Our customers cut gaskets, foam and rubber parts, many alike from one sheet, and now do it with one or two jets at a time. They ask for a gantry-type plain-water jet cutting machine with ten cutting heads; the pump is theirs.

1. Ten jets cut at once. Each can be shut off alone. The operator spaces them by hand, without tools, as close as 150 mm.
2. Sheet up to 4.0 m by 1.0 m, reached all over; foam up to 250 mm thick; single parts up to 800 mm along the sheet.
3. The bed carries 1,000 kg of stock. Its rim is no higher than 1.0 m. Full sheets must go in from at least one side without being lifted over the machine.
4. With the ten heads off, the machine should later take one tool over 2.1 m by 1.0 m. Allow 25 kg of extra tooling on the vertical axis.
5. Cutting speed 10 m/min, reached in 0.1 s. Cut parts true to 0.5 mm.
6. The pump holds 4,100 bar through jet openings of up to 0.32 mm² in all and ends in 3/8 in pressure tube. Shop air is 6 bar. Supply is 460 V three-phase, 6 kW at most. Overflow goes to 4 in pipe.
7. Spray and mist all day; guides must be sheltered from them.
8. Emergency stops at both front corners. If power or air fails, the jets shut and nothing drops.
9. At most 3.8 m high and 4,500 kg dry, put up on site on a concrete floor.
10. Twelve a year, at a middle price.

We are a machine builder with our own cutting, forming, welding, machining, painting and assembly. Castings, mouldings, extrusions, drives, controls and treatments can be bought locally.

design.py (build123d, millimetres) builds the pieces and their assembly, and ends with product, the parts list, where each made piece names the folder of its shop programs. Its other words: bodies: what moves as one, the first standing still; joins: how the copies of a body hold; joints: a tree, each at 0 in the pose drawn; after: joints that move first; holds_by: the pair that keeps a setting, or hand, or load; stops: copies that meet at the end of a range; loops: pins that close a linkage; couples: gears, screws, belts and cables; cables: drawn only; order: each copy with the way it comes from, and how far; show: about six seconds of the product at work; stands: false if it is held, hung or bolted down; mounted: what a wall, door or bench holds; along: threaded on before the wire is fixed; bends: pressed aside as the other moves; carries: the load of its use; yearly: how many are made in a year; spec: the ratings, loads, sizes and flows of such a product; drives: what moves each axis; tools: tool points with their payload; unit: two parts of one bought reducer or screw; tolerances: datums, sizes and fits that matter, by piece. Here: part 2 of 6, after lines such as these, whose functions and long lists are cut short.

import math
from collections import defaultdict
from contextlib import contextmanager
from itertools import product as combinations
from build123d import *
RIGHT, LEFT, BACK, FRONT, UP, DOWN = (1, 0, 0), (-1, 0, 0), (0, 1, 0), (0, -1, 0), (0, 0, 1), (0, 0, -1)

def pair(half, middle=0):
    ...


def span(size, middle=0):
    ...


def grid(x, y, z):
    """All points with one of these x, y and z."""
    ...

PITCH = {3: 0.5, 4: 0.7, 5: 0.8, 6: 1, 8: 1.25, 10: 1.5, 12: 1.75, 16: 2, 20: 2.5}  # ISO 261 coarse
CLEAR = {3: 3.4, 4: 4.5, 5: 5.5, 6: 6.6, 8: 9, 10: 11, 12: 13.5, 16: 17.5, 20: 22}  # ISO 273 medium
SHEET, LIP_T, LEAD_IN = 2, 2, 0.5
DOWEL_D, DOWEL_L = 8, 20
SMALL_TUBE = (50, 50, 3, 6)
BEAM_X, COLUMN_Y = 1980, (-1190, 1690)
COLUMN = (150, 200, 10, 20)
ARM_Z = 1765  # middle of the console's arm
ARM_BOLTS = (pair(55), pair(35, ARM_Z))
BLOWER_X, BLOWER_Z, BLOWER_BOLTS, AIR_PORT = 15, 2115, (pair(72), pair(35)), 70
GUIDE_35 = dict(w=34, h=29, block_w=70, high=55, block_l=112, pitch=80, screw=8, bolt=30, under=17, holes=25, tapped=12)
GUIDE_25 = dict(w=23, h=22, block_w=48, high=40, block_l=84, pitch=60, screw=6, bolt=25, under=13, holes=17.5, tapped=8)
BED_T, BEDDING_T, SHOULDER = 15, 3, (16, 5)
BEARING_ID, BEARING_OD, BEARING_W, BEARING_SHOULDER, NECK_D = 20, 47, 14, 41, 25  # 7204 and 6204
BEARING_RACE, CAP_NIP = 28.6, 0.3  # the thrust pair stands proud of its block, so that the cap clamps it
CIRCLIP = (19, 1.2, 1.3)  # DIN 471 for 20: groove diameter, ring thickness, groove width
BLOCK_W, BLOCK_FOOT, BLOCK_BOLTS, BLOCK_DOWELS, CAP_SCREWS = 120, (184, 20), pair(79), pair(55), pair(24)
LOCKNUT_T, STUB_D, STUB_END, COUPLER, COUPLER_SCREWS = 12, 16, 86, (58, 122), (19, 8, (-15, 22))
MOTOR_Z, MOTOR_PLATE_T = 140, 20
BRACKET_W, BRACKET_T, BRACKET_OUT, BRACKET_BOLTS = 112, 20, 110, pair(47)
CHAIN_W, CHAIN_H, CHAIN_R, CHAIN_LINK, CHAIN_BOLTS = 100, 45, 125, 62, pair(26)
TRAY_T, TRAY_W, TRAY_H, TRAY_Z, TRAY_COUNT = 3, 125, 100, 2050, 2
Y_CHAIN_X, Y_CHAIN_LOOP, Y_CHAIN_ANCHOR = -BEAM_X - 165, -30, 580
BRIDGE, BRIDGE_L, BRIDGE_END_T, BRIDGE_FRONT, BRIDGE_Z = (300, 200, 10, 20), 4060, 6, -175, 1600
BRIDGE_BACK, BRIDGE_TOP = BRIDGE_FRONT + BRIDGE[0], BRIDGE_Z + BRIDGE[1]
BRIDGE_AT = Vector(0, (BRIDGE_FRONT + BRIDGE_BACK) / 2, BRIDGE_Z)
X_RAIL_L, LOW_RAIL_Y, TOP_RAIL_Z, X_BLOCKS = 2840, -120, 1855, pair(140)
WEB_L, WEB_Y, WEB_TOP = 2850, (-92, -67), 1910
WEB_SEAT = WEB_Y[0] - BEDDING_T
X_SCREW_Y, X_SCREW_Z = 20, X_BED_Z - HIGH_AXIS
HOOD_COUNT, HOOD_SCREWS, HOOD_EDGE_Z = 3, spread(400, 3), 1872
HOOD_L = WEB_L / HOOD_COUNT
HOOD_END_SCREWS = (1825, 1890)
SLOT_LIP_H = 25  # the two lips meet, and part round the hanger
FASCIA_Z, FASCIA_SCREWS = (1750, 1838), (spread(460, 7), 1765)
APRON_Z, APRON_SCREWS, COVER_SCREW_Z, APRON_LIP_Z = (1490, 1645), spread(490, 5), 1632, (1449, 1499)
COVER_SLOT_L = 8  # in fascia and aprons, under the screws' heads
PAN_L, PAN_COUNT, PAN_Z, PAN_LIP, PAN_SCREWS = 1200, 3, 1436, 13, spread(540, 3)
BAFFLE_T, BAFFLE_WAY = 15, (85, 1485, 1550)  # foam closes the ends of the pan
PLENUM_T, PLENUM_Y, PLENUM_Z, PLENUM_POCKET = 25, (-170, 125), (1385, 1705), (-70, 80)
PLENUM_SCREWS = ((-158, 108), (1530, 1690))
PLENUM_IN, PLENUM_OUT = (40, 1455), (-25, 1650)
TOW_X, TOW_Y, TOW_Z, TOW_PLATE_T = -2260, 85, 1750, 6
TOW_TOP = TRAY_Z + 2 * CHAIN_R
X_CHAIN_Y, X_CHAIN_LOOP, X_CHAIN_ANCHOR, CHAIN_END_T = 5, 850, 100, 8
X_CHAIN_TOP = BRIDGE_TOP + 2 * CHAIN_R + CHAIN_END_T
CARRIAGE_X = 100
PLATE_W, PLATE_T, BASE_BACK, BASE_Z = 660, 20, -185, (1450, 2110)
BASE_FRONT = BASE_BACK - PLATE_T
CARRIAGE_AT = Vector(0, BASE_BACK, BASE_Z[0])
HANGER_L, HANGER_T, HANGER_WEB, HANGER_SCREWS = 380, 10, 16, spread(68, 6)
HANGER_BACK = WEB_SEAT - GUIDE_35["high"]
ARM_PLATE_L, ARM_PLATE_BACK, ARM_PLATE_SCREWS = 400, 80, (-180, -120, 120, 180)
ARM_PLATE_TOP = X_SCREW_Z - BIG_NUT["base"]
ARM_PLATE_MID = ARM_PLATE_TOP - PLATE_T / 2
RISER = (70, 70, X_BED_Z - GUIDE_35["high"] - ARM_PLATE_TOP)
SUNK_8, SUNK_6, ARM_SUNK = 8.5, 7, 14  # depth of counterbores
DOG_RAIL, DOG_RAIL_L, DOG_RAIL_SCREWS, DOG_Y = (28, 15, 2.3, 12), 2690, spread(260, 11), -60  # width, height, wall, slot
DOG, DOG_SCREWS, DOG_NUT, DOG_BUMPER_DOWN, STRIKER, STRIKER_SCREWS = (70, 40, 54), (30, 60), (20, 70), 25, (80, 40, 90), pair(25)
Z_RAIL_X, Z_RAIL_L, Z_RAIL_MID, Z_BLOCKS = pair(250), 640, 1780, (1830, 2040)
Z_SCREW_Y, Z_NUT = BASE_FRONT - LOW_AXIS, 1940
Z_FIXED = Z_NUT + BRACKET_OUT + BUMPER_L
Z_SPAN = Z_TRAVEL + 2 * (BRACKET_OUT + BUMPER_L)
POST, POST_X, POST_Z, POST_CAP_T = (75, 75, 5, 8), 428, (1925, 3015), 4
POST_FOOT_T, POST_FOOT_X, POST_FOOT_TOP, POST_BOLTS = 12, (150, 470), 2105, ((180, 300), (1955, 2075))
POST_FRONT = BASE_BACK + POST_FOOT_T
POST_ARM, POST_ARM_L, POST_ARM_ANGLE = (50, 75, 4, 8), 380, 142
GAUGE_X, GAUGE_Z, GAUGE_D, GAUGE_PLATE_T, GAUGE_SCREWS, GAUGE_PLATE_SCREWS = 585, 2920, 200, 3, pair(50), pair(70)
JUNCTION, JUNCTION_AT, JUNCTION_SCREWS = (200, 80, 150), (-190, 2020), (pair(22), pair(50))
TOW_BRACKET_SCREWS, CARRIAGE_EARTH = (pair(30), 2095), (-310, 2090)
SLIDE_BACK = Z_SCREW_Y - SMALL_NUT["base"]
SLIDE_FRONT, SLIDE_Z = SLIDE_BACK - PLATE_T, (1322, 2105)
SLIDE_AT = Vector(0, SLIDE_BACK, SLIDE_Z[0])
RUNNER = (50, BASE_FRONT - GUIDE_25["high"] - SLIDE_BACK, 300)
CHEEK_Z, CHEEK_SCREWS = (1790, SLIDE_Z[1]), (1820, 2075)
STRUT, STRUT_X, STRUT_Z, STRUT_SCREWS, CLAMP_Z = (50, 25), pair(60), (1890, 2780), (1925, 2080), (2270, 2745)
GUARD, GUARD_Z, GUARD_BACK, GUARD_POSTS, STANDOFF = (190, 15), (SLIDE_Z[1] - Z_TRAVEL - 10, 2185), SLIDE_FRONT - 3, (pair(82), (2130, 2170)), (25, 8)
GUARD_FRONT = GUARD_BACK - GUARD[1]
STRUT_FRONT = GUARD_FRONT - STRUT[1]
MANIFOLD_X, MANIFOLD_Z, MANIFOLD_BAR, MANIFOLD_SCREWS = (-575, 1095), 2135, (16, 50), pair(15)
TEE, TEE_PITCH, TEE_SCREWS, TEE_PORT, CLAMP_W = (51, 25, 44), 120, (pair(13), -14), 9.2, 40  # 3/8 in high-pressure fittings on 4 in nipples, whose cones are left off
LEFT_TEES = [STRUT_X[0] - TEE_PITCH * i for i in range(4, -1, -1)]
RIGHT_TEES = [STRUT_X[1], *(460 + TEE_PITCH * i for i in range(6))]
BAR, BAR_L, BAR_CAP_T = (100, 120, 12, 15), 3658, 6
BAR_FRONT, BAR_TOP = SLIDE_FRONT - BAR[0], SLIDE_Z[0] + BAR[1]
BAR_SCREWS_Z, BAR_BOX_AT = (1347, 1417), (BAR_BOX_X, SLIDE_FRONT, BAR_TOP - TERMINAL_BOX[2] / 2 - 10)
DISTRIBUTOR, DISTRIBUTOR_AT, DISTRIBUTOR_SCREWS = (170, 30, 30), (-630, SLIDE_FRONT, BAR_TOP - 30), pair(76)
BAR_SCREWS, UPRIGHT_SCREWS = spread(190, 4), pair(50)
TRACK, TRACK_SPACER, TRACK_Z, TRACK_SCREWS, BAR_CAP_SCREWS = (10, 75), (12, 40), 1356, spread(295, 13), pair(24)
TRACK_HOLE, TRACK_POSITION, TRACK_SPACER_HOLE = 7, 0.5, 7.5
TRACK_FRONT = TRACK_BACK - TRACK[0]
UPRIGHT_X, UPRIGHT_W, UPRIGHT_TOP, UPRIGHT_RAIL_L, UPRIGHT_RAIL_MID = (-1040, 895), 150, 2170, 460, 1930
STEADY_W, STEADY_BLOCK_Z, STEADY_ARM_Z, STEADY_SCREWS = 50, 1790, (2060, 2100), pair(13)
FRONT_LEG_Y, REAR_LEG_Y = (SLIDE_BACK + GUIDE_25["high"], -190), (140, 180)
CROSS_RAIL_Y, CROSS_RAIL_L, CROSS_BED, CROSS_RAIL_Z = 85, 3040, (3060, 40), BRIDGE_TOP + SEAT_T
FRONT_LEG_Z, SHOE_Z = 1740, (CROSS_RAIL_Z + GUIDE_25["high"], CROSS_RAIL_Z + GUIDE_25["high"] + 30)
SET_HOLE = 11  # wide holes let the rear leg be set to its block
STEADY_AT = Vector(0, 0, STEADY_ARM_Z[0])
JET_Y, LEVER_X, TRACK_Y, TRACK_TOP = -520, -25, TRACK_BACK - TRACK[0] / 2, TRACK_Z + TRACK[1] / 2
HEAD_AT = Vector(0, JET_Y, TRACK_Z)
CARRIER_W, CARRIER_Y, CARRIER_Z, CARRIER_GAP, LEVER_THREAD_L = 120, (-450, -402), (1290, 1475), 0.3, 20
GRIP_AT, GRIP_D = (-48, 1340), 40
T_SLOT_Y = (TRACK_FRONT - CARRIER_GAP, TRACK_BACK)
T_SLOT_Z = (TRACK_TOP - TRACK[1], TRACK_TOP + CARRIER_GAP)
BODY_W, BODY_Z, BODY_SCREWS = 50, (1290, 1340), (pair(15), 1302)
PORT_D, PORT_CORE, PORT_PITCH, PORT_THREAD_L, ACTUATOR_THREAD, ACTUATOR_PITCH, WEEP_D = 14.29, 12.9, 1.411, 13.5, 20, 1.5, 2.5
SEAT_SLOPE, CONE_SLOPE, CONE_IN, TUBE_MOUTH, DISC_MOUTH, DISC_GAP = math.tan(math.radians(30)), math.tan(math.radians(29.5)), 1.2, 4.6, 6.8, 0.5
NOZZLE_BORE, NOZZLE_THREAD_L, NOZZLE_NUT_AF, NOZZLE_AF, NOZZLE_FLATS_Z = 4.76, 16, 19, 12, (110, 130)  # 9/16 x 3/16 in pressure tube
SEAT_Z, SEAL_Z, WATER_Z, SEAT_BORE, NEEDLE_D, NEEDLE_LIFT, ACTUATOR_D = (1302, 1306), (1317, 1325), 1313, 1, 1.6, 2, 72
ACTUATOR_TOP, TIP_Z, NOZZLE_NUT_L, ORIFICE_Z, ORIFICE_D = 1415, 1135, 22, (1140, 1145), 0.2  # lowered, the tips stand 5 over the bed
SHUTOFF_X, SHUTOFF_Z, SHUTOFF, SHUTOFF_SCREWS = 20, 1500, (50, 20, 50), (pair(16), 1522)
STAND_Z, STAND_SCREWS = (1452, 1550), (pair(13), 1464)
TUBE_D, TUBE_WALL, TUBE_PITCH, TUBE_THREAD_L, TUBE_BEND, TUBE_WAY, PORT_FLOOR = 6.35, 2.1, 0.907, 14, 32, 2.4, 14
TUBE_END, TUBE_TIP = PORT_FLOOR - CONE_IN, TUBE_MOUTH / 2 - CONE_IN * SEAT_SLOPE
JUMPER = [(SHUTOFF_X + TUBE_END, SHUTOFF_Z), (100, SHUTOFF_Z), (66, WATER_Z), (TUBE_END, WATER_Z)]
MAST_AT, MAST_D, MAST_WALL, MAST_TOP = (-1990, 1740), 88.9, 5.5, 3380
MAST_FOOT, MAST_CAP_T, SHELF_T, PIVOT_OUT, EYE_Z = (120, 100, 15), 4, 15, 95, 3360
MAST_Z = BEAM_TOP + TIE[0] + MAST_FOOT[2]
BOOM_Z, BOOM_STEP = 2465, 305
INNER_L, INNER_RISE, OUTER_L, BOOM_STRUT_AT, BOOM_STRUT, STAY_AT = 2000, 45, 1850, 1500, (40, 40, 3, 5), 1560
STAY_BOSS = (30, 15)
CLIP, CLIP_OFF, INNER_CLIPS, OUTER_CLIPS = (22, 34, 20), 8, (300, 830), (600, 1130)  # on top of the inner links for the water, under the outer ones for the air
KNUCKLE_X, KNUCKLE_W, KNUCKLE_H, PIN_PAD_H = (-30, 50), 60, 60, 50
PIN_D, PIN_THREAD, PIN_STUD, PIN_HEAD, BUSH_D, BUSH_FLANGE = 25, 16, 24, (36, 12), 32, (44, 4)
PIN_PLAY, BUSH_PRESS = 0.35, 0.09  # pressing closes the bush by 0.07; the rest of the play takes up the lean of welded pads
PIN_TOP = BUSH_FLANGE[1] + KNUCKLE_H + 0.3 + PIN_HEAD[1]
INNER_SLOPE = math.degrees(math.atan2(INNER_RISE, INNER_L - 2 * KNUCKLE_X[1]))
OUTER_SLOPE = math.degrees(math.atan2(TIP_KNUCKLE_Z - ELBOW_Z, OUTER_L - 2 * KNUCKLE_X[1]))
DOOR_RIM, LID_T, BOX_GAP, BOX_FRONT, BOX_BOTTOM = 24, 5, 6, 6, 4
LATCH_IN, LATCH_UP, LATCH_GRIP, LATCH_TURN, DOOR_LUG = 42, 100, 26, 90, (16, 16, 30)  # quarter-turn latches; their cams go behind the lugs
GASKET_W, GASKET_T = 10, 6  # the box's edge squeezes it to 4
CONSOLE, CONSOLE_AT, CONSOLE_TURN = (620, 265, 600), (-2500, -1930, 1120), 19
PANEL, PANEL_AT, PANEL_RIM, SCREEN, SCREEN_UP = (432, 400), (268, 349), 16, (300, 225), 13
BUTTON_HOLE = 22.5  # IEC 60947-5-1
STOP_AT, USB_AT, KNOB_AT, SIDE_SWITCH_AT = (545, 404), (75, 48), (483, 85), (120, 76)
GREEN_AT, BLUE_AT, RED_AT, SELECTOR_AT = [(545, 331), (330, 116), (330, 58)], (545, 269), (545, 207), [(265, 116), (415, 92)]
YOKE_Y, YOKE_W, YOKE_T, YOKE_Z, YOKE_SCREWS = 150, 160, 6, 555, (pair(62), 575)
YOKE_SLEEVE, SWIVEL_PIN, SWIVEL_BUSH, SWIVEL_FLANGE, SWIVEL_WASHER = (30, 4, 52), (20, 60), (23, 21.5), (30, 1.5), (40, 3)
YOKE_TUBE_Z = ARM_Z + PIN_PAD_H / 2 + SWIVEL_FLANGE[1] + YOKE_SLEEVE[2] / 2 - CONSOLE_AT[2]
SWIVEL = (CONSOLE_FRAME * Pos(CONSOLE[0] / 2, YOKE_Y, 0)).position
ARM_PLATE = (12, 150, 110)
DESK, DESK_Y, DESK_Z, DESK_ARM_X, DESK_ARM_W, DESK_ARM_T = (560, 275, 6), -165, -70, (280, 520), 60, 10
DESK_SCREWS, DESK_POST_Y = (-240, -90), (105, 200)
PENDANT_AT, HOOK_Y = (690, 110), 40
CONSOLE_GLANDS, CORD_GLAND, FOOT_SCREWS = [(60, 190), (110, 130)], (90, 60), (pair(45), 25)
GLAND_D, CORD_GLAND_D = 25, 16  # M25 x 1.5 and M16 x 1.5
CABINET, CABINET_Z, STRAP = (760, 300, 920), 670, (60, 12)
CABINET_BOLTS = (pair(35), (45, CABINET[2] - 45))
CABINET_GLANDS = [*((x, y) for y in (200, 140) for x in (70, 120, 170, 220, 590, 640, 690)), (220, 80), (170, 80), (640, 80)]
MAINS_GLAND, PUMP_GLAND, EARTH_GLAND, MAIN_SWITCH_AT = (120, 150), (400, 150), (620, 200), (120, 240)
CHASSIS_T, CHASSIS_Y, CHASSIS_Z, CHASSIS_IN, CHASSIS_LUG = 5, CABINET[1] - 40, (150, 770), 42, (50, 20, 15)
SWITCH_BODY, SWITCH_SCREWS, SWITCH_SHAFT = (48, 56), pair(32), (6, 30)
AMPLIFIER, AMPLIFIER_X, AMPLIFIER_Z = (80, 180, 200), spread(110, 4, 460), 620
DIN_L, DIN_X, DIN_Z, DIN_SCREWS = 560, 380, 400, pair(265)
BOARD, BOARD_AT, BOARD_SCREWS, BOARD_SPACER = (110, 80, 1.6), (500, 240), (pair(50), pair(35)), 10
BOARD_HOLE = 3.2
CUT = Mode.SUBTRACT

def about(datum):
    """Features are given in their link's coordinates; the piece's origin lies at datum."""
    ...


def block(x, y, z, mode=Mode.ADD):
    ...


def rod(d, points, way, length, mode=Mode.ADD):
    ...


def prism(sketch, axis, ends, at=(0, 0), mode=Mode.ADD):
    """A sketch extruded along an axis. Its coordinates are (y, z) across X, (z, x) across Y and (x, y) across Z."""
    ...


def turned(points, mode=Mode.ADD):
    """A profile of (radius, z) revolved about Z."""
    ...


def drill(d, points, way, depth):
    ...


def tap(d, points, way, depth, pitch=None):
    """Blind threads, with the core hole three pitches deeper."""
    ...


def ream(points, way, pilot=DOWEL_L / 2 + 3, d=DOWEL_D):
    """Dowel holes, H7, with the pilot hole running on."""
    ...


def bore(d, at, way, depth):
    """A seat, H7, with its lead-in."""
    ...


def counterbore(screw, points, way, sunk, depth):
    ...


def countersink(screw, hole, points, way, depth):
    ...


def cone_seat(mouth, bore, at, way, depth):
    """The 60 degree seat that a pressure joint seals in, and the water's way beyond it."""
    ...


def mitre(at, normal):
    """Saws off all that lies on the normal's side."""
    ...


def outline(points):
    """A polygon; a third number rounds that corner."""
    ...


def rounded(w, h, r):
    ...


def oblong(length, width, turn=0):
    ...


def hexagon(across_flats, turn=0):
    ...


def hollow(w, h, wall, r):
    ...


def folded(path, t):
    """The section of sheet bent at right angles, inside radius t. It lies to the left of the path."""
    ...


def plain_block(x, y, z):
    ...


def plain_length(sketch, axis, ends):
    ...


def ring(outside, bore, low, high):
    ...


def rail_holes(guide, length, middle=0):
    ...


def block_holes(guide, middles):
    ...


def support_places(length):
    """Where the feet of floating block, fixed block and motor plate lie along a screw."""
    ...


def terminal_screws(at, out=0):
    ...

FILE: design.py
def make_web_bedding():
    edge = TOP_RAIL_Z - GUIDE_35["w"] / 2
    with BuildPart() as bedding, about(BRIDGE_AT):
        block(span(X_RAIL_L), (WEB_SEAT, WEB_Y[0]), span(GUIDE_35["w"] + 2 * SHOULDER[0], TOP_RAIL_Z))
        block(span(X_RAIL_L), (WEB_SEAT - SHOULDER[1], WEB_SEAT), (edge - SHOULDER[0], edge))
        drill(CLEAR[8], grid(rail_holes(GUIDE_35, X_RAIL_L), WEB_SEAT, TOP_RAIL_Z), BACK, BEDDING_T)
    return bedding.part


def make_x_hood():
    """In lengths that fit the press brake"""
    with BuildPart() as hood, about(BRIDGE_AT):
        prism(folded([(BRIDGE_FRONT, HOOD_EDGE_Z), (BRIDGE_FRONT, WEB_TOP), (WEB_Y[1], WEB_TOP)], SHEET), "X", span(HOOD_L - 0.5))
        drill(CLEAR[5], grid(HOOD_SCREWS, sum(WEB_Y) / 2, WEB_TOP), UP, SHEET)
    return hood.part


def make_x_hood_end():
    with BuildPart() as plate, about(BRIDGE_AT):
        block(span(SHEET), (BRIDGE_FRONT - SHEET, WEB_Y[1]), (BRIDGE_TOP + 1, WEB_TOP + SHEET))
        drill(CLEAR[5], grid(-SHEET / 2, sum(WEB_Y) / 2, HOOD_END_SCREWS), RIGHT, SHEET)
    return plate.part


def cover_holes(xs, z):
    """The middle screw locates a long cover on the bridge's front; the others stand in slots."""
    drill(CLEAR[5], [(0, BRIDGE_FRONT, z)], FRONT, SHEET)
    for x in (x for x in xs if x != 0):
        prism(oblong(COVER_SLOT_L, CLEAR[5], 90), "Y", (BRIDGE_FRONT - SHEET, BRIDGE_FRONT), (z, x), CUT)


def make_x_fascia():
    with BuildPart() as strip, about(BRIDGE_AT):
        block(span(WEB_L), (BRIDGE_FRONT - SHEET, BRIDGE_FRONT), FASCIA_Z)
        cover_holes(*FASCIA_SCREWS)
    return strip.part


def rubber_lip(length, high, parted, width):
    """Its edge lies at z = 0. The carriage folds it aside over this width; the fold is drawn as a gap"""
    half, taper = width / 2 + 1, 3 * parted
    with BuildPart() as lip:
        block(span(length), span(LIP_T), (0, high))
        prism(outline([(0, -half - taper), (parted, -half), (parted, half), (0, half + taper)]), "Y", span(LIP_T), (0, CARRIAGE_X), CUT)
    return lip.part


def make_x_slot_lip():
    return rubber_lip(WEB_L, SLOT_LIP_H, HANGER_WEB / 2, HANGER_L)


def make_x_apron():
    with BuildPart() as strip, about(BRIDGE_AT):
        block(span(BRIDGE_L / 2 - 0.5), (BRIDGE_FRONT - SHEET, BRIDGE_FRONT), APRON_Z)
        cover_holes(APRON_SCREWS, COVER_SCREW_Z)
    return strip.part


def make_x_apron_lip():
    return rubber_lip(PAN_L * PAN_COUNT, APRON_LIP_Z[1] - APRON_LIP_Z[0], ARM_PLATE_TOP - APRON_LIP_Z[0], ARM_PLATE_L)


def make_x_pan():
    floor = PAN_Z + SHEET
    with BuildPart() as pan, about(BRIDGE_AT):
        prism(folded([(BRIDGE_BACK, APRON_Z[1]), (BRIDGE_BACK, floor), (BRIDGE_FRONT, floor), (BRIDGE_FRONT, PAN_Z + PAN_LIP)], SHEET), "X", span(PAN_L - 0.5))
        drill(CLEAR[5], grid(PAN_SCREWS, BRIDGE_BACK, COVER_SCREW_Z), BACK, SHEET)
    return pan.part


def make_pan_baffle():
    """The notch lets the cables out."""
    front, floor, (notch, low, high) = BRIDGE_FRONT + SHEET, PAN_Z + SHEET, BAFFLE_WAY
    points = [(front, floor, 3), (BRIDGE_BACK, floor, 3), (BRIDGE_BACK, low), (notch, low), (notch, high), (BRIDGE_BACK, high), (BRIDGE_BACK, BRIDGE_Z), (front, BRIDGE_Z)]
    with BuildPart() as baffle, about(BRIDGE_AT):
        prism(outline(points), "X", span(BAFFLE_T))
    return baffle.part


def make_air_plenum():
    """Leads the X blower's air up into the bridge tube."""
    with BuildPart() as plenum, about(BRIDGE_AT):
        block((-PLENUM_T, 0), PLENUM_Y, PLENUM_Z)
        prism(rounded(PLENUM_POCKET[1] - PLENUM_POCKET[0], PLENUM_Z[1] - PLENUM_Z[0] - 30, 12), "X", (13 - PLENUM_T, 0), (sum(PLENUM_POCKET) / 2, sum(PLENUM_Z) / 2), CUT)
        with Locations((-PLENUM_T, *PLENUM_IN)):
            drill(AIR_PORT, [(0, 0, 0)], RIGHT, PLENUM_T)
            tap(6, grid(0, *BLOWER_BOLTS), RIGHT, 7.5)
        drill(CLEAR[6], grid(0, *PLENUM_SCREWS), LEFT, PLENUM_T)
    return plenum.part


def make_tow_arm():
    return plain_length(hollow(*SMALL_TUBE), "X", (0, -BRIDGE_L / 2 - TOW_X - SMALL_TUBE[0] / 2))


def make_tow_post():
    return plain_length(hollow(*SMALL_TUBE), "Z", (-SMALL_TUBE[1] / 2, TOW_TOP - TOW_Z))


def make_tow_plate():
    reach = Y_CHAIN_X - TOW_X
    with BuildPart() as plate:
        block((-30, reach + CHAIN_W / 2), span(60), (0, TOW_PLATE_T))
        drill(CLEAR[6], grid([reach + x for x in CHAIN_BOLTS], 0, 0), UP, TOW_PLATE_T)
    return plate.part


# ---------------------------------------------------------------- carriage


def make_carriage_plate():
    neck, top, supports = BLOCK_FOOT[0] / 2 + 8, Z_FIXED + MOTOR_Z, [Z_FIXED + s for s in support_places(Z_SPAN)]
    half = [(BASE_Z[0], PLATE_W / 2), (BASE_Z[1], PLATE_W / 2), (BASE_Z[1], neck, 12), (top, neck, 6)]
    with BuildPart() as plate, about(CARRIAGE_AT):
        prism(outline([*half, *((p[0], -p[1], *p[2:]) for p in half[::-1])]), "Y", (BASE_FRONT, BASE_BACK))
        for d, xs, zs in (
            (6, Z_RAIL_X, rail_holes(GUIDE_25, Z_RAIL_L, Z_RAIL_MID)),
            (10, BLOCK_BOLTS, supports),
            (10, *POST_BOLTS),
            (6, *TOW_BRACKET_SCREWS),
            (6, *CARRIAGE_EARTH),
            (CLEAR[8], HANGER_SCREWS, TOP_RAIL_Z),
            (CLEAR[8], ARM_PLATE_SCREWS, ARM_PLATE_MID),
            (CLEAR[8], *GUARD_POSTS),
            (CLEAR[6], *([at + v for v in screws] for at, screws in zip(JUNCTION_AT, JUNCTION_SCREWS))),
        ):
            drill(d, grid(xs, BASE_FRONT, zs), BACK, PLATE_T)
        ream(grid(BLOCK_DOWELS, BASE_FRONT, supports), BACK)
    return plate.part


def make_carriage_hanger():
    """Its web reaches through the hood's slot."""
    with BuildPart() as hanger, about(CARRIAGE_AT):
        block(span(HANGER_L), (HANGER_BACK - HANGER_T, HANGER_BACK), span(GUIDE_35["block_w"], TOP_RAIL_Z))
        block(span(HANGER_L), (BASE_BACK, HANGER_BACK), span(HANGER_WEB, TOP_RAIL_Z))
        drill(CLEAR[8], grid(block_holes(GUIDE_35, X_BLOCKS), HANGER_BACK, block_holes(GUIDE_35, [TOP_RAIL_Z])), FRONT, HANGER_T)
        tap(8, grid(HANGER_SCREWS, BASE_BACK, TOP_RAIL_Z), BACK, 18)
    return hanger.part


def make_carriage_arm():
    under = ARM_PLATE_TOP - PLATE_T
    with BuildPart() as arm, about(CARRIAGE_AT):
        block(span(ARM_PLATE_L), (BASE_BACK, ARM_PLATE_BACK), (under, ARM_PLATE_TOP))
        counterbore(8, grid(block_holes(GUIDE_35, X_BLOCKS), block_holes(GUIDE_35, [LOW_RAIL_Y]), under), UP, ARM_SUNK, PLATE_T)
        counterbore(8, grid(pair(BRACKET_OUT - BRACKET_T / 2), [X_SCREW_Y + y for y in BRACKET_BOLTS], under), UP, SUNK_8, PLATE_T)
        counterbore(8, grid(STRIKER_SCREWS, DOG_Y, under), UP, SUNK_8, PLATE_T)
        tap(8, grid(ARM_PLATE_SCREWS, BASE_BACK, ARM_PLATE_MID), BACK, 18)
    return arm.part


def make_carriage_riser():
    """Faced on both sides, as its height puts the ball nut on its screw's axis."""
    with BuildPart() as riser:
        block(span(RISER[0]), span(RISER[1]), (0, RISER[2]))
        drill(CLEAR[8], grid(pair(GUIDE_35["holes"]), pair(GUIDE_35["holes"]), 0), UP, RISER[2])
    return riser.part


def make_striker():
    with BuildPart() as striker:
        block(span(STRIKER[0]), span(STRIKER[1]), (0, STRIKER[2]))
        tap(8, grid(STRIKER_SCREWS, 0, 0), UP, 20)
    return striker.part


def make_chain_bracket():
    with BuildPart() as bracket, about(CARRIAGE_AT):
        prism(folded([(BASE_BACK, BASE_Z[1]), (BASE_BACK, X_CHAIN_TOP), (X_CHAIN_Y + CHAIN_W / 2, X_CHAIN_TOP)], TRAY_T), "X", span(90))
        drill(CLEAR[6], grid(TOW_BRACKET_SCREWS[0], BASE_BACK, TOW_BRACKET_SCREWS[1]), BACK, TRAY_T)
        drill(CLEAR[6], grid(0, [X_CHAIN_Y + y for y in CHAIN_BOLTS], X_CHAIN_TOP), UP, TRAY_T)
    return bracket.part


def make_post_foot():
    with BuildPart() as foot, about(CARRIAGE_AT):
        block(POST_FOOT_X, (BASE_BACK, POST_FRONT), (POST_Z[0], POST_FOOT_TOP))
        drill(CLEAR[10], grid(POST_BOLTS[0], BASE_BACK, POST_BOLTS[1]), BACK, POST_FOOT_T)
    return foot.part


def make_post():
    with BuildPart() as post, about((0, 0, POST_Z[0])):
        prism(hollow(*POST), "Z", POST_Z)
        drill(5, grid(0, -POST[1] / 2, [GAUGE_Z + z for z in GAUGE_PLATE_SCREWS]), BACK, POST[2])
    return post.part


def make_post_cap():
    return plain_length(rounded(POST[0], POST[1], POST[3]), "Z", (0, POST_CAP_T))


def make_post_arm():
    with BuildPart() as arm:
        prism(hollow(*POST_ARM), "X", (-POST_ARM[0], POST_ARM_L - KNUCKLE_X[0]))
        mitre((0, 0, 0), Vector(RIGHT).rotate(Axis.Z, -POST_ARM_ANGLE))
    return arm.part


def make_post_arm_cap():
    return plain_length(rounded(POST_ARM[0], POST_ARM[1], POST_ARM[3]), "X", (0, POST_CAP_T))


def make_gauge_plate():
    with BuildPart() as plate:
        prism(rounded(GAUGE_D, GAUGE_X - POST_X + 80, 6), "Y", (-GAUGE_PLATE_T, 0), (0, (POST_X - GAUGE_X) / 2 + 20))
        drill(24, [(0, 0, 0)], FRONT, GAUGE_PLATE_T)
        drill(CLEAR[6], grid(0, 0, GAUGE_SCREWS), FRONT, GAUGE_PLATE_T)
        drill(CLEAR[5], grid(POST_X - GAUGE_X, 0, GAUGE_PLATE_SCREWS), FRONT, GAUGE_PLATE_T)
    return plate.part


# ---------------------------------------------------------------- Z slide, bar and steadies


def make_slide_plate():
    middle = SLIDE_BACK - PLATE_T / 2
    with BuildPart() as plate, about(SLIDE_AT):
        block(span(PLATE_W), (SLIDE_FRONT, SLIDE_BACK), SLIDE_Z)
        counterbore(6, grid(block_holes(GUIDE_25, Z_RAIL_X), SLIDE_FRONT, block_holes(GUIDE_25, Z_BLOCKS)), BACK, SUNK_6, PLATE_T)
        counterbore(8, grid(BRACKET_BOLTS, SLIDE_FRONT, pair(BRACKET_OUT - BRACKET_T / 2, Z_NUT)), BACK, SUNK_8, PLATE_T)
        drill(CLEAR[8], grid(BAR_SCREWS, SLIDE_FRONT, BAR_SCREWS_Z), BACK, PLATE_T)
        tap(5, grid(-PLATE_W / 2, middle, CHEEK_SCREWS), RIGHT, 10)
        tap(5, grid(PLATE_W / 2, middle, CHEEK_SCREWS), LEFT, 10)
    return plate.part


def make_slide_runner():
    """Faced on both sides, as its thickness puts the ball nut on its screw's axis."""
    with BuildPart() as runner, about((0, 0, sum(Z_BLOCKS) / 2)):
        block(span(RUNNER[0]), (0, RUNNER[1]), span(RUNNER[2], sum(Z_BLOCKS) / 2))
        drill(CLEAR[6], grid(block_holes(GUIDE_25, [0]), 0, block_holes(GUIDE_25, Z_BLOCKS)), BACK, RUNNER[1])
    return runner.part


def make_slide_cheek():
    with BuildPart() as cheek, about(SLIDE_AT):
        block(span(SHEET), (SLIDE_FRONT, BASE_FRONT - 3), CHEEK_Z)
        drill(CLEAR[5], grid(-SHEET / 2, SLIDE_BACK - PLATE_T / 2, CHEEK_SCREWS), RIGHT, SHEET)
    return cheek.part


def make_guard_post():
    return ring(STANDOFF[0], STANDOFF[0] - 2 * STANDOFF[1], 0, BASE_FRONT - GUARD_BACK)


def make_z_guard():
    """Covers the screw and its coupling; it overlaps the slide all the way down, so that no gap closes on a finger."""
    with BuildPart() as guard, about(SLIDE_AT):
        block(span(GUARD[0]), (GUARD_FRONT, GUARD_BACK), GUARD_Z)
        drill(8, grid(GUARD_POSTS[0], GUARD_FRONT, GUARD_POSTS[1]) + grid(STRUT_X, GUARD_FRONT, STRUT_SCREWS), BACK, GUARD[1])
    return guard.part


def make_feed_strut():
    with BuildPart() as strut, about(SLIDE_AT):
        block(span(STRUT[0]), (STRUT_FRONT, GUARD_FRONT), STRUT_Z)
        counterbore(8, grid(0, STRUT_FRONT, STRUT_SCREWS), BACK, SUNK_8, STRUT[1])
        drill(6, grid(0, STRUT_FRONT, [MANIFOLD_Z + z for z in MANIFOLD_SCREWS]) + grid(TEE_SCREWS[0], STRUT_FRONT, CLAMP_Z), BACK, STRUT[1])
    return strut.part


def make_manifold_bar():
    front = STRUT_FRONT - MANIFOLD_BAR[0]
    with BuildPart() as bar, about(SLIDE_AT):
        block(MANIFOLD_X, (front, STRUT_FRONT), span(MANIFOLD_BAR[1], MANIFOLD_Z))
        counterbore(6, grid(STRUT_X, front, [MANIFOLD_Z + z for z in MANIFOLD_SCREWS]), BACK, SUNK_6, MANIFOLD_BAR[0])
        drill(6, grid([x + v for x in LEFT_TEES + RIGHT_TEES for v in TEE_SCREWS[0]], front, MANIFOLD_Z + TEE_SCREWS[1]), BACK, MANIFOLD_BAR[0])
    return bar.part


def make_spreader_bar():
    with BuildPart() as bar, about(SLIDE_AT):
        prism(hollow(*BAR), "X", span(BAR_L), (SLIDE_FRONT - BAR[0] / 2, BAR_TOP - BAR[1] / 2))
        drill(8, grid(BAR_SCREWS + [x + v for x in UPRIGHT_X for v in UPRIGHT_SCREWS], SLIDE_FRONT, BAR_SCREWS_Z), FRONT, BAR[2])
        drill(6, grid(TRACK_SCREWS, BAR_FRONT, TRACK_Z), BACK, BAR[2])
        drill(6, terminal_screws(BAR_BOX_AT), FRONT, BAR[2])
        drill(5, grid([DISTRIBUTOR_AT[0] + x for x in DISTRIBUTOR_SCREWS], *DISTRIBUTOR_AT[1:]), FRONT, BAR[2])
    return bar.part


def make_track_spacer():
    with BuildPart() as spacer:
        block(span(BAR_L), (0, TRACK_SPACER[0]), span(TRACK_SPACER[1]))
        drill(TRACK_SPACER_HOLE, grid(TRACK_SCREWS, 0, 0), BACK, TRACK_SPACER[0])
    return spacer.part


def make_head_track():
    with BuildPart() as track:
        block(span(BAR_L), (0, TRACK[0]), span(TRACK[1]))
        countersink(6, TRACK_HOLE, grid(TRACK_SCREWS, 0, 0), BACK, TRACK[0])
        tap(5, grid(-BAR_L / 2, TRACK[0] / 2, BAR_CAP_SCREWS), RIGHT, 12)
        tap(5, grid(BAR_L / 2, TRACK[0] / 2, BAR_CAP_SCREWS), LEFT, 12)
    return track.part


def make_bar_cap():
    """Closes the bar and keeps the outer head on the track."""
    with BuildPart() as cap, about(SLIDE_AT):
        block(span(BAR_CAP_T), (TRACK_FRONT - 8, SLIDE_FRONT), (T_SLOT_Z[0], BAR_TOP))
        drill(CLEAR[5], grid(-BAR_CAP_T / 2, TRACK_Y, [TRACK_Z + z for z in BAR_CAP_SCREWS]), RIGHT, BAR_CAP_T)
    return cap.part

def make_upright():
    with BuildPart() as upright, about(SLIDE_AT):
        block(span(UPRIGHT_W), (SLIDE_FRONT, SLIDE_BACK), (SLIDE_Z[0], UPRIGHT_TOP))
        drill(CLEAR[8], grid(UPRIGHT_SCREWS, SLIDE_BACK, BAR_SCREWS_Z), FRONT, PLATE_T)
        tap(6, grid(0, SLIDE_BACK, rail_holes(GUIDE_25, UPRIGHT_RAIL_L, UPRIGHT_RAIL_MID)), FRONT, 13.5)
    return upright.part


def make_steady_front_leg():
    with BuildPart() as leg, about(STEADY_AT):
        block(span(STEADY_W), FRONT_LEG_Y, (FRONT_LEG_Z, STEADY_ARM_Z[0]))
        counterbore(6, grid(block_holes(GUIDE_25, [0]), FRONT_LEG_Y[1], block_holes(GUIDE_25, [STEADY_BLOCK_Z])), FRONT, SUNK_6, FRONT_LEG_Y[1] - FRONT_LEG_Y[0])
        tap(8, grid(STEADY_SCREWS, sum(FRONT_LEG_Y) / 2, STEADY_ARM_Z[0]), DOWN, 23)
    return leg.part


def make_steady_rear_leg():
    with BuildPart() as leg, about(STEADY_AT):
        block(span(STEADY_W), REAR_LEG_Y, (SHOE_Z[0], STEADY_ARM_Z[0]))
        drill(CLEAR[8], grid(STEADY_SCREWS, REAR_LEG_Y[0], sum(SHOE_Z) / 2), BACK, REAR_LEG_Y[1] - REAR_LEG_Y[0])
        tap(8, grid(STEADY_SCREWS, sum(REAR_LEG_Y) / 2, STEADY_ARM_Z[0]), DOWN, 23)
    return leg.part


def make_steady_arm():
    with BuildPart() as arm, about(STEADY_AT):
        block(span(STEADY_W), (FRONT_LEG_Y[0], REAR_LEG_Y[1]), STEADY_ARM_Z)
        for d, leg in ((CLEAR[8], FRONT_LEG_Y), (SET_HOLE, REAR_LEG_Y)):
            drill(d, grid(STEADY_SCREWS, sum(leg) / 2, STEADY_ARM_Z[1]), DOWN, STEADY_ARM_Z[1] - STEADY_ARM_Z[0])
    return arm.part


def make_steady_shoe():
    """Joins the rear leg to its guide block"""
    with BuildPart() as shoe, about(STEADY_AT):
        block(span(STEADY_W), (CROSS_RAIL_Y - STEADY_W / 2, REAR_LEG_Y[0]), SHOE_Z)
        counterbore(6, grid(block_holes(GUIDE_25, [0]), block_holes(GUIDE_25, [CROSS_RAIL_Y]), SHOE_Z[1]), DOWN, SUNK_6, SHOE_Z[1] - SHOE_Z[0])
        tap(8, grid(STEADY_SCREWS, REAR_LEG_Y[0], sum(SHOE_Z) / 2), FRONT, 23)
    return shoe.part


# ---------------------------------------------------------------- cutting head


def make_head_carrier():
    """Slides on the track by its grip, which is screwed home to seat the lips on the track's back. The clamp's pin then draws the slot up against the lower edge."""
    with BuildPart() as carrier, about(HEAD_AT):
        block(span(CARRIER_W), CARRIER_Y, CARRIER_Z)
        block(span(CARRIER_W), (T_SLOT_Y[0], CARRIER_Y[1]), span(TRACK_SPACER[1] + 2, TRACK_Z), CUT)
        block(span(CARRIER_W), T_SLOT_Y, T_SLOT_Z, CUT)
        drill(10, [(LEVER_X, TRACK_Y, CARRIER_Z[1])], DOWN, LEVER_THREAD_L)
        drill(10 - PITCH[10], [(LEVER_X, TRACK_Y, CARRIER_Z[1])], DOWN, CARRIER_Z[1] - TRACK_TOP)
        drill(8, [(GRIP_AT[0], CARRIER_Y[0], GRIP_AT[1])], BACK, T_SLOT_Y[0] - CARRIER_Y[0])
        drill(CLEAR[6], grid(BODY_SCREWS[0], CARRIER_Y[0], BODY_SCREWS[1]), BACK, CARRIER_Y[1] - CARRIER_Y[0])
        tap(6, grid([SHUTOFF_X + x for x in STAND_SCREWS[0]], CARRIER_Y[0], STAND_SCREWS[1]), BACK, 15)
    return carrier.part


def make_valve_body():
    top, bottom, side = [(0, JET_Y, BODY_Z[1])], [(0, JET_Y, BODY_Z[0])], [(BODY_W / 2, JET_Y, WATER_Z)]
    with BuildPart() as body, about(HEAD_AT):
        block(span(BODY_W), (JET_Y - 20, CARRIER_Y[0]), BODY_Z)
        drill(ACTUATOR_THREAD, top, DOWN, 12)
        drill(ACTUATOR_THREAD - ACTUATOR_PITCH, top, DOWN, BODY_Z[1] - SEAL_Z[1])
        drill(8, top, DOWN, BODY_Z[1] - SEAL_Z[0])
        drill(PORT_D, bottom, UP, PORT_THREAD_L)
        drill(PORT_CORE, bottom, UP, SEAT_Z[1] - BODY_Z[0])
        cone_seat(DISC_MOUTH, 4, (0, JET_Y, SEAT_Z[1]), UP, SEAL_Z[0] - SEAT_Z[1])
        drill(PORT_D, side, LEFT, 8.5)
        drill(PORT_CORE, side, LEFT, BODY_W / 2 - PORT_FLOOR)
        cone_seat(TUBE_MOUTH, TUBE_WAY, (PORT_FLOOR, JET_Y, WATER_Z), LEFT, PORT_FLOOR)
        drill(WEEP_D, grid(-BODY_W / 2, JET_Y, (SEAT_Z[1] - 1.5, SEAL_Z[1] + 1.5)), RIGHT, BODY_W / 2)
        drill(WEEP_D, [(PORT_FLOOR + 1.5, JET_Y, BODY_Z[0])], UP, WATER_Z - BODY_Z[0])
        tap(6, grid(BODY_SCREWS[0], CARRIER_Y[0], BODY_SCREWS[1]), FRONT, 14)
    return body.part


def make_shutoff_stand():
    front = JET_Y + SHUTOFF[1] / 2
    with BuildPart() as stand, about(HEAD_AT):
        block(span(SHUTOFF[0], SHUTOFF_X), (front, CARRIER_Y[0]), (STAND_Z[0], STAND_Z[1] + 30))
        mitre(Vector(0, front, STAND_Z[1]) - HEAD_AT, Vector(UP).rotate(Axis.X, -45))
        drill(CLEAR[6], grid([SHUTOFF_X + x for x in STAND_SCREWS[0]], front, STAND_SCREWS[1]), BACK, CARRIER_Y[0] - front)
        tap(5, grid([SHUTOFF_X + x for x in SHUTOFF_SCREWS[0]], front, SHUTOFF_SCREWS[1]), BACK, 12)
    return stand.part


def make_jumper_tube():
    with BuildPart() as tube:
        with BuildLine(Plane.XZ) as path:
            FilletPolyline(*((x, z - TRACK_Z) for x, z in JUMPER), radius=TUBE_BEND)
        with BuildSketch(Plane((JUMPER[0][0], 0, JUMPER[0][1] - TRACK_Z), z_dir=RIGHT)):
            Circle(TUBE_D / 2)
            Circle(TUBE_D / 2 - TUBE_WALL, mode=CUT)
        sweep(path=path.line)
        with Locations(*(Plane((x, 0, z - TRACK_Z), z_dir=RIGHT).location for x, z in (JUMPER[0], JUMPER[-1]))):
            turned([(TUBE_TIP, 0), (TUBE_D, 0), (TUBE_D, (TUBE_D - TUBE_TIP) / CONE_SLOPE)], CUT)
    return tube.part


def make_nozzle_tube():
    """Threaded at both ends; a spanner holds it by the flats."""
    r, length = PORT_D / 2, SEAT_Z[0] - ORIFICE_Z[1]
    with BuildPart() as tube:
        turned([(0, 0), (r - 1, 0), (r, 1), (r, length - 1), (r - 1, length), (0, length)])
        for z, way in ((0, UP), (length, DOWN)):
            cone_seat(DISC_MOUTH, NOZZLE_BORE, (0, 0, z), way, length)
        for side in (-1, 1):
            block((side * NOZZLE_AF / 2, side * PORT_D), span(PORT_D), NOZZLE_FLATS_Z, CUT)
    return tube.part


def make_nozzle_nut():
    top = [(0, 0, NOZZLE_NUT_L)]
    with BuildPart() as nut:
        prism(hexagon(NOZZLE_NUT_AF), "Z", (0, NOZZLE_NUT_L))
        turned([(7, 0), (12, 0), (12, 5)], CUT)
        drill(PORT_D, top, DOWN, PORT_THREAD_L)
        drill(PORT_CORE, top, DOWN, NOZZLE_NUT_L + TIP_Z - ORIFICE_Z[0])
        drill(3, top, DOWN, NOZZLE_NUT_L)
        drill(WEEP_D, [(0, NOZZLE_NUT_AF / 2, ORIFICE_Z[0] - TIP_Z + 1.8)], FRONT, NOZZLE_NUT_AF / 2)
    return nut.part


# ---------------------------------------------------------------- mast and booms


def make_mast_foot():
    return plain_length(rounded(*MAST_FOOT[:2], 10), "Z", (0, MAST_FOOT[2]))


def make_mast():
    with BuildPart() as mast, about((0, 0, MAST_Z)):
        rod(MAST_D, [(0, 0, MAST_Z)], UP, MAST_TOP - MAST_Z)
        drill(MAST_D - 2 * MAST_WALL, [(0, 0, MAST_Z)], UP, MAST_TOP - MAST_Z)
    return mast.part


def make_mast_cap():
    with BuildPart() as cap:
        rod(MAST_D - MAST_WALL, [(0, 0, 0)], UP, MAST_CAP_T)
    return cap.part


def make_mast_shelf():
    with BuildPart() as shelf:
        prism(outline([(-60, -60, 40), (30, -60, 40), (PIVOT_OUT + 28, -26, 15), (PIVOT_OUT + 28, 26, 15), (30, 60, 40), (-60, 60, 40)]), "Z", (-SHELF_T, 0))
        drill(MAST_D + 0.2, [(0, 0, 0)], DOWN, SHELF_T)
        drill(PIN_THREAD, [(PIVOT_OUT, 0, 0)], DOWN, SHELF_T)
    return shelf.part


def make_knuckle():
    with BuildPart() as knuckle:
        block(KNUCKLE_X, span(KNUCKLE_W), span(KNUCKLE_H))
        bore(BUSH_D, (0, 0, -KNUCKLE_H / 2), UP, KNUCKLE_H)
    return knuckle.part


def make_pin_pad():
    with BuildPart() as pad:
        block(KNUCKLE_X, span(KNUCKLE_W), span(PIN_PAD_H))
        tap(PIN_THREAD, [(0, 0, PIN_PAD_H / 2)], DOWN, 28)
    return pad.part


def make_pivot_bush():
    seat, flange, high = (BUSH_D + BUSH_PRESS) / 2, BUSH_FLANGE[1], BUSH_FLANGE[1] + KNUCKLE_H
    with BuildPart() as bush:
        turned([(PIN_D / 2, 0), (BUSH_FLANGE[0] / 2, 0), (BUSH_FLANGE[0] / 2, flange), (seat, flange), (seat, high - 1), (seat - 0.5, high), (PIN_D / 2, high)])
    return bush.part


def make_pivot_pin():
    journal, thread, head = (PIN_D - PIN_PLAY) / 2, PIN_THREAD / 2, PIN_TOP - PIN_HEAD[1]
    with BuildPart() as pin:
        turned([(0, -PIN_STUD), (thread - 1.5, -PIN_STUD), (thread, 1.5 - PIN_STUD), (thread, -4), (thread - 1.5, -4), (thread - 1.5, 0), (journal - 0.5, 0), (journal, 0.5), (journal, head), (0, head)])
        prism(hexagon(PIN_HEAD[0]), "Z", (head, PIN_TOP))
        tap(10, [(0, 0, PIN_TOP)], DOWN, 14)
    return pin.part


def boom_tube(length, slope, clips, side):
    """Sawn to meet upright faces at both ends; its clips are on top (1) or underneath (-1)."""
    end = (length - 2 * KNUCKLE_X[1]) / math.cos(math.radians(slope))
    with BuildPart() as tube:
        prism(hollow(*SMALL_TUBE), "X", (-10, end + 10))
        mitre((0, 0, 0), Vector(LEFT).rotate(Axis.Y, slope))
        mitre((end, 0, 0), Vector(RIGHT).rotate(Axis.Y, slope))
        drill(5, grid(clips, -side * CLIP_OFF, side * SMALL_TUBE[1] / 2), (0, 0, -side), SMALL_TUBE[2])
    return tube.part


def make_inner_boom():
    return boom_tube(INNER_L, INNER_SLOPE, INNER_CLIPS, 1)


def make_stay_boss():
    with BuildPart() as boss:
        block(span(STAY_BOSS[0]), span(STAY_BOSS[0]), (0, STAY_BOSS[1]))
        drill(8, [(0, 0, STAY_BOSS[1])], DOWN, STAY_BOSS[1])
    return boss.part


def make_outer_boom():
    return boom_tube(OUTER_L, OUTER_SLOPE, OUTER_CLIPS, -1)


def make_boom_strut():
    half = (BOOM_STEP - SMALL_TUBE[1] / math.cos(math.radians(INNER_SLOPE))) / 2
    with BuildPart() as strut:
        prism(hollow(*BOOM_STRUT), "Z", pair(half + 5))
        for side in (-1, 1):
            mitre((0, 0, side * half), Vector(0, 0, side).rotate(Axis.Y, -INNER_SLOPE))
    return strut.part


# ---------------------------------------------------------------- console and cabinet


def latch_places(size):
    return grid(size[0] - LATCH_IN, 0, (LATCH_UP, size[2] - LATCH_UP))


def box_shell(size):
    """Back and both sides, from one sheet."""
    w, d, h = size
    with BuildPart() as shell:
        prism(folded([(w - BOX_GAP, BOX_FRONT), (w - BOX_GAP, d), (BOX_GAP, d), (BOX_GAP, BOX_FRONT)], SHEET), "Z", (BOX_BOTTOM, h - BOX_BOTTOM))
    return shell.part


def box_lid(size, holes=()):
    """Top or bottom, welded into the shell; holes are (size, points)."""
    left, right, back = BOX_GAP + SHEET, size[0] - BOX_GAP - SHEET, size[1] - SHEET
    with BuildPart() as lid:
        prism(outline([(left, BOX_FRONT), (right, BOX_FRONT), (right, back, 3), (left, back, 3)]), "Z", (0, LID_T))
        for d, points in holes:
            drill(d, [(p[0], p[1], 0) for p in points], UP, LID_T)
    return lid.part


def box_door(size):
    w, _, h = size
    with BuildPart() as door:
        prism(folded([(0, DOOR_RIM), (0, 0), (w, 0), (w, DOOR_RIM)], SHEET), "Z", (2 * SHEET, h - 2 * SHEET))
        prism(folded([(DOOR_RIM, h), (0, h), (0, 0), (DOOR_RIM, 0)], SHEET), "X", (2 * SHEET, w - 2 * SHEET))
        drill(BUTTON_HOLE, latch_places(size), BACK, SHEET)
    return door.part


def box_gasket(size):
    w, _, h = size
    with BuildPart() as gasket:
        block((2 * SHEET, w - 2 * SHEET), (0, GASKET_T), (2 * SHEET, h - 2 * SHEET))
        block(span(w - 4 * SHEET - 2 * GASKET_W, w / 2), (0, GASKET_T), span(h - 4 * SHEET - 2 * GASKET_W, h / 2), CUT)
    return gasket.part


def make_console_gasket():
    return box_gasket(CONSOLE)


def make_cabinet_gasket():
    return box_gasket(CABINET)


def panel_screws(y):
    return grid(pair(PANEL[0] / 2 - PANEL_RIM / 2, PANEL_AT[0]), y, pair(PANEL[1] / 2 - PANEL_RIM / 2, PANEL_AT[1]))


def make_console_shell():
    with BuildPart() as shell:
        add(box_shell(CONSOLE))
        drill(CLEAR[6], grid(0, [YOKE_Y + y for y in YOKE_SCREWS[0]], YOKE_SCREWS[1]), RIGHT, CONSOLE[0])
        drill(CLEAR[6], grid(0, [YOKE_Y + y for y in FOOT_SCREWS[0]], FOOT_SCREWS[1]), RIGHT, CONSOLE[0])
        drill(BUTTON_HOLE, grid(BOX_GAP, *SIDE_SWITCH_AT), RIGHT, SHEET)
    return shell.part


def make_console_top():
    return box_lid(CONSOLE)


def make_console_bottom():
    return box_lid(CONSOLE, [(GLAND_D, CONSOLE_GLANDS), (CORD_GLAND_D, [CORD_GLAND]), (CLEAR[8], grid(DESK_ARM_X, DESK_POST_Y, 0))])


def make_console_door():
    with BuildPart() as door:
        add(box_door(CONSOLE))
        prism(rounded(PANEL[1] - 2 * PANEL_RIM, PANEL[0] - 2 * PANEL_RIM, 2), "Y", (0, SHEET), PANEL_AT[::-1], CUT)
        drill(CLEAR[5], panel_screws(0), BACK, SHEET)
        drill(BUTTON_HOLE, [(x, 0, z) for x, z in (STOP_AT, USB_AT, KNOB_AT, BLUE_AT, RED_AT, *GREEN_AT, *SELECTOR_AT)], BACK, SHEET)
    return door.part


def make_door_lug():
    return plain_block((-DOOR_LUG[0], 0), (-DOOR_LUG[1], 0), span(DOOR_LUG[2]))


def make_yoke_cheek():
    half, top = YOKE_W / 2, YOKE_TUBE_Z + SMALL_TUBE[1] / 2 + 3
    with BuildPart() as cheek, about((0, 0, YOKE_Z)):
        prism(outline([(-half, YOKE_Z), (half, YOKE_Z), (half, top - 60, 20), (32, top, 6), (-32, top, 6), (-half, top - 60, 20)]), "X", span(YOKE_T))
        drill(CLEAR[6], grid(-YOKE_T / 2, *YOKE_SCREWS), RIGHT, YOKE_T)
    return cheek.part


def make_yoke_tube():
    with BuildPart() as tube:
        prism(hollow(*SMALL_TUBE), "X", span(CONSOLE[0] - 2 * BOX_GAP))
        drill(YOKE_SLEEVE[0], [(0, 0, SMALL_TUBE[1] / 2)], DOWN, SMALL_TUBE[1])
    return tube.part


def make_yoke_sleeve():
    return ring(YOKE_SLEEVE[0], SWIVEL_BUSH[0], *span(YOKE_SLEEVE[2]))


def make_console_arm_plate():
    with BuildPart() as plate, about((0, 0, ARM_Z)):
        block((-ARM_PLATE[0], 0), span(ARM_PLATE[1]), span(ARM_PLATE[2], ARM_Z))
        drill(CLEAR[10], grid(0, *ARM_BOLTS), LEFT, ARM_PLATE[0])
    return plate.part


def make_console_arm_root():
    length = -BEAM_X - COLUMN[0] / 2 - ARM_PLATE[0] - SWIVEL.X
    with BuildPart() as tube:
        prism(hollow(*SMALL_TUBE), "X", (-SMALL_TUBE[0], length))
        mitre((0, 0, 0), (-1, -1, 0))
    return tube.part


def make_console_arm():
    with BuildPart() as tube:
        prism(hollow(*SMALL_TUBE), "Y", (SWIVEL.Y + KNUCKLE_X[1] - COLUMN_Y[0], SMALL_TUBE[0]))
        mitre((0, 0, 0), (1, 1, 0))
    return tube.part


def make_desk_arm():
    with BuildPart() as arm:
        block(span(DESK_ARM_W), (DESK_SCREWS[0] - 20, DESK_POST_Y[1] + 20), (-DESK_ARM_T, 0))
        drill(CLEAR[8], grid(0, DESK_POST_Y, 0), DOWN, DESK_ARM_T)
        drill(CLEAR[5], grid(0, DESK_SCREWS, 0), DOWN, DESK_ARM_T)
    return arm.part


def make_desk_post():
    return ring(STANDOFF[0], STANDOFF[0] - 2 * STANDOFF[1], 0, BOX_BOTTOM - DESK_Z)


def make_desk():
    with BuildPart() as desk:
        prism(rounded(*DESK[:2], 15), "Z", (0, DESK[2]), (DESK[0] / 2, DESK_Y))
        drill(5, grid(DESK_ARM_X, DESK_SCREWS, 0), UP, DESK[2])
    return desk.part


def make_pendant_hook():
    return plain_length(folded([(0, 50), (0, 0), (PENDANT_AT[0] + 40 - CONSOLE[0], 0)], SHEET), "Z", span(120))


def make_cabinet_shell():
    with BuildPart() as shell:
        add(box_shell(CABINET))
        drill(CLEAR[10], grid([CABINET[0] / 2 + x for x in CABINET_BOLTS[0]], CABINET[1], CABINET_BOLTS[1]), FRONT, SHEET)
    return shell.part


def make_cabinet_top():
    return box_lid(CABINET, [(GLAND_D, CABINET_GLANDS)])


def make_cabinet_bottom():
    return box_lid(CABINET, [(GLAND_D, [MAINS_GLAND]), (CORD_GLAND_D, [PUMP_GLAND, EARTH_GLAND])])


def make_cabinet_door():
    with BuildPart() as door:
        add(box_door(CABINET))
        drill(BUTTON_HOLE, [(MAIN_SWITCH_AT[0], 0, MAIN_SWITCH_AT[1])], BACK, SHEET)
    return door.part


def make_cabinet_strap():
    with BuildPart() as strap:
        block(span(CABINET[0] - 60), (0, STRAP[1]), span(STRAP[0]))
        drill(CLEAR[10], grid(CABINET_BOLTS[0], 0, 0), BACK, STRAP[1])
    return strap.part


def chassis_screws(y):
    return grid((CHASSIS_IN, CABINET[0] - CHASSIS_IN), y, CHASSIS_Z)


def make_chassis_lug():
    with BuildPart() as lug:
        block((-CHASSIS_LUG[0], 0), (0, CHASSIS_LUG[1]), span(CHASSIS_LUG[2]))
        drill(8, [(BOX_GAP + SHEET - CHASSIS_IN, 0, 0)], BACK, CHASSIS_LUG[1])
    return lug.part


def switch_screws(y):
    return grid([MAIN_SWITCH_AT[0] + x for x in SWITCH_SCREWS], y, MAIN_SWITCH_AT[1])


def amplifier_screws(y):
    return grid(AMPLIFIER_X, y, pair(AMPLIFIER[2] / 2 + 10, AMPLIFIER_Z))


def board_screws(y):
    return grid([BOARD_AT[0] + x for x in BOARD_SCREWS[0]], y, [BOARD_AT[1] + z for z in BOARD_SCREWS[1]])


def make_cabinet_chassis():
    with BuildPart() as plate:
        block((28, CABINET[0] - 28), (0, CHASSIS_T), (CHASSIS_Z[0] - 20, CHASSIS_Z[1] + 20))
        drill(CLEAR[8], chassis_screws(0), BACK, CHASSIS_T)
        drill(5, amplifier_screws(0) + switch_screws(0) + grid([DIN_X + x for x in DIN_SCREWS], 0, DIN_Z), BACK, CHASSIS_T)
        drill(3, board_screws(0), BACK, CHASSIS_T)
    return plate.part


def make_valve_board():
    """Ten low-side drivers for the head solenoids."""
    with BuildPart() as board:
        block(span(BOARD[0]), span(BOARD[1]), (0, BOARD[2]))
        drill(BOARD_HOLE, grid(*BOARD_SCREWS, 0), UP, BOARD[2])
    return board.part


# ---------------------------------------------------------------- bought parts

ORIGIN = [(0, 0, 0)]
CAP_HEAD = {3: 5.5, 5: 8.5, 6: 10, 8: 13, 10: 16, 16: 24}
KEY = {3: 2.5, 5: 4, 6: 5, 8: 6, 10: 8, 16: 14}
BUTTON_HEAD = {5: (9.5, 2.75, 3), 6: (10.5, 3.3, 4), 8: (14, 4.4, 5)}
FLATS, HEX_HEAD, NUT_H = {6: 10, 8: 13, 10: 16, 12: 18, 16: 24, 20: 30}, {10: 6.4, 12: 7.5, 16: 10}, {6: 5.2, 8: 6.8, 12: 10.8, 20: 18}
WASHER_T, LOCK_WASHER_T, STUD_FLANGE, TAG_T, TAG_L = 1.6, 0.7, 2, 1, 20


def make_cap_screw(d, length):
    with BuildPart() as screw:
        rod(d, ORIGIN, DOWN, length)
        rod(CAP_HEAD[d], ORIGIN, UP, d)
        prism(hexagon(KEY[d]), "Z", (0.45 * d, d), mode=CUT)
    return screw.part


def make_button_screw(d, length):
    across, high, key = BUTTON_HEAD[d]
    with BuildPart() as screw:
        turned([(0, -length), (d / 2, -length), (d / 2, 0), (across / 2, 0), (across / 2, 0.15 * high), (0.42 * across, 0.55 * high), (0.24 * across, high), (0, high)])
        prism(hexagon(key), "Z", (0.4 * high, high), mode=CUT)
    return screw.part


def make_countersunk_screw(d, length):
    with BuildPart() as screw:
        turned([(0, -length), (d / 2, -length), (d / 2, -0.62 * d), (1.12 * d, 0), (0, 0)])
        prism(hexagon(4), "Z", (-2.2, 0), mode=CUT)
    return screw.part


def make_hex_bolt(d, length):
    with BuildPart() as bolt:
        rod(d, ORIGIN, DOWN, length)
        prism(hexagon(FLATS[d]), "Z", (0, HEX_HEAD[d]))
    return bolt.part


def make_anchor(d, length):
    """Its end in the floor is left off"""
    with BuildPart() as stud:
        rod(d, ORIGIN, DOWN, length)
    return stud.part


def make_nut(d):
    with BuildPart() as nut:
        prism(hexagon(FLATS[d]), "Z", (0, NUT_H[d]))
        drill(d, ORIGIN, UP, NUT_H[d])
    return nut.part


def make_thin_nut(d):
    with BuildPart() as nut:
        prism(hexagon(FLATS[d]), "Z", (0, d / 2))
        drill(d, ORIGIN, UP, d / 2)
    return nut.part


def make_nylon_nut(d):
    with BuildPart() as nut:
        add(make_nut(d))
        add(ring(FLATS[d] - 1, d, NUT_H[d], NUT_H[d] + 0.3 * d))
    return nut.part


def make_washer(d):
    return ring(2 * d, d + 0.4, 0, WASHER_T)


def make_lock_washer():
    """Pressed flat; its teeth are left off"""
    return ring(11, 6.4, 0, LOCK_WASHER_T)


def make_earth_stud():
    with BuildPart() as stud:
        rod(16, ORIGIN, UP, STUD_FLANGE)
        rod(6, ORIGIN, UP, 16)
    return stud.part


def make_ring_terminal():
    with BuildPart() as terminal:
        rod(12, ORIGIN, UP, TAG_T)
        block((0, TAG_L), span(6), (0, TAG_T))
        block((9, TAG_L), span(6), (0, 6))
        drill(6.4, ORIGIN, UP, TAG_T)
    return terminal.part


def make_dowel():
    with BuildPart() as pin:
        turned([(0, 0), (DOWEL_D / 2 - 0.4, 0), (DOWEL_D / 2, 1.5), (DOWEL_D / 2, DOWEL_L - 1.5), (DOWEL_D / 2 - 0.4, DOWEL_L), (0, DOWEL_L)])
    return pin.part


def bearing_ring(d):
    race = BEARING_RACE / 2
    with BuildPart() as piece:
        turned([(d / 2, 0), (race, 0), (race, 4), (race + 5, 4), (race + 5, BEARING_W - 4), (race, BEARING_W - 4), (race, BEARING_W), (d / 2, BEARING_W)])
    return piece.part


def make_locknut():
    with BuildPart() as nut:
        turned([(BEARING_ID / 2, 0), (14, 0), (17, 3), (17, LOCKNUT_T), (BEARING_ID / 2, LOCKNUT_T)])
        with PolarLocations(17, 4):
            block(span(4), span(4), (0, LOCKNUT_T), CUT)
    return nut.part


def make_circlip():
    with BuildPart() as clip:
        add(ring(24, CIRCLIP[0], 0, CIRCLIP[1]))
        block((6, 13.5), span(9), (0, CIRCLIP[1]))
        drill(CIRCLIP[0], ORIGIN, UP, CIRCLIP[1])
        block((0, 14), span(2), (0, CIRCLIP[1]), CUT)
    return clip.part
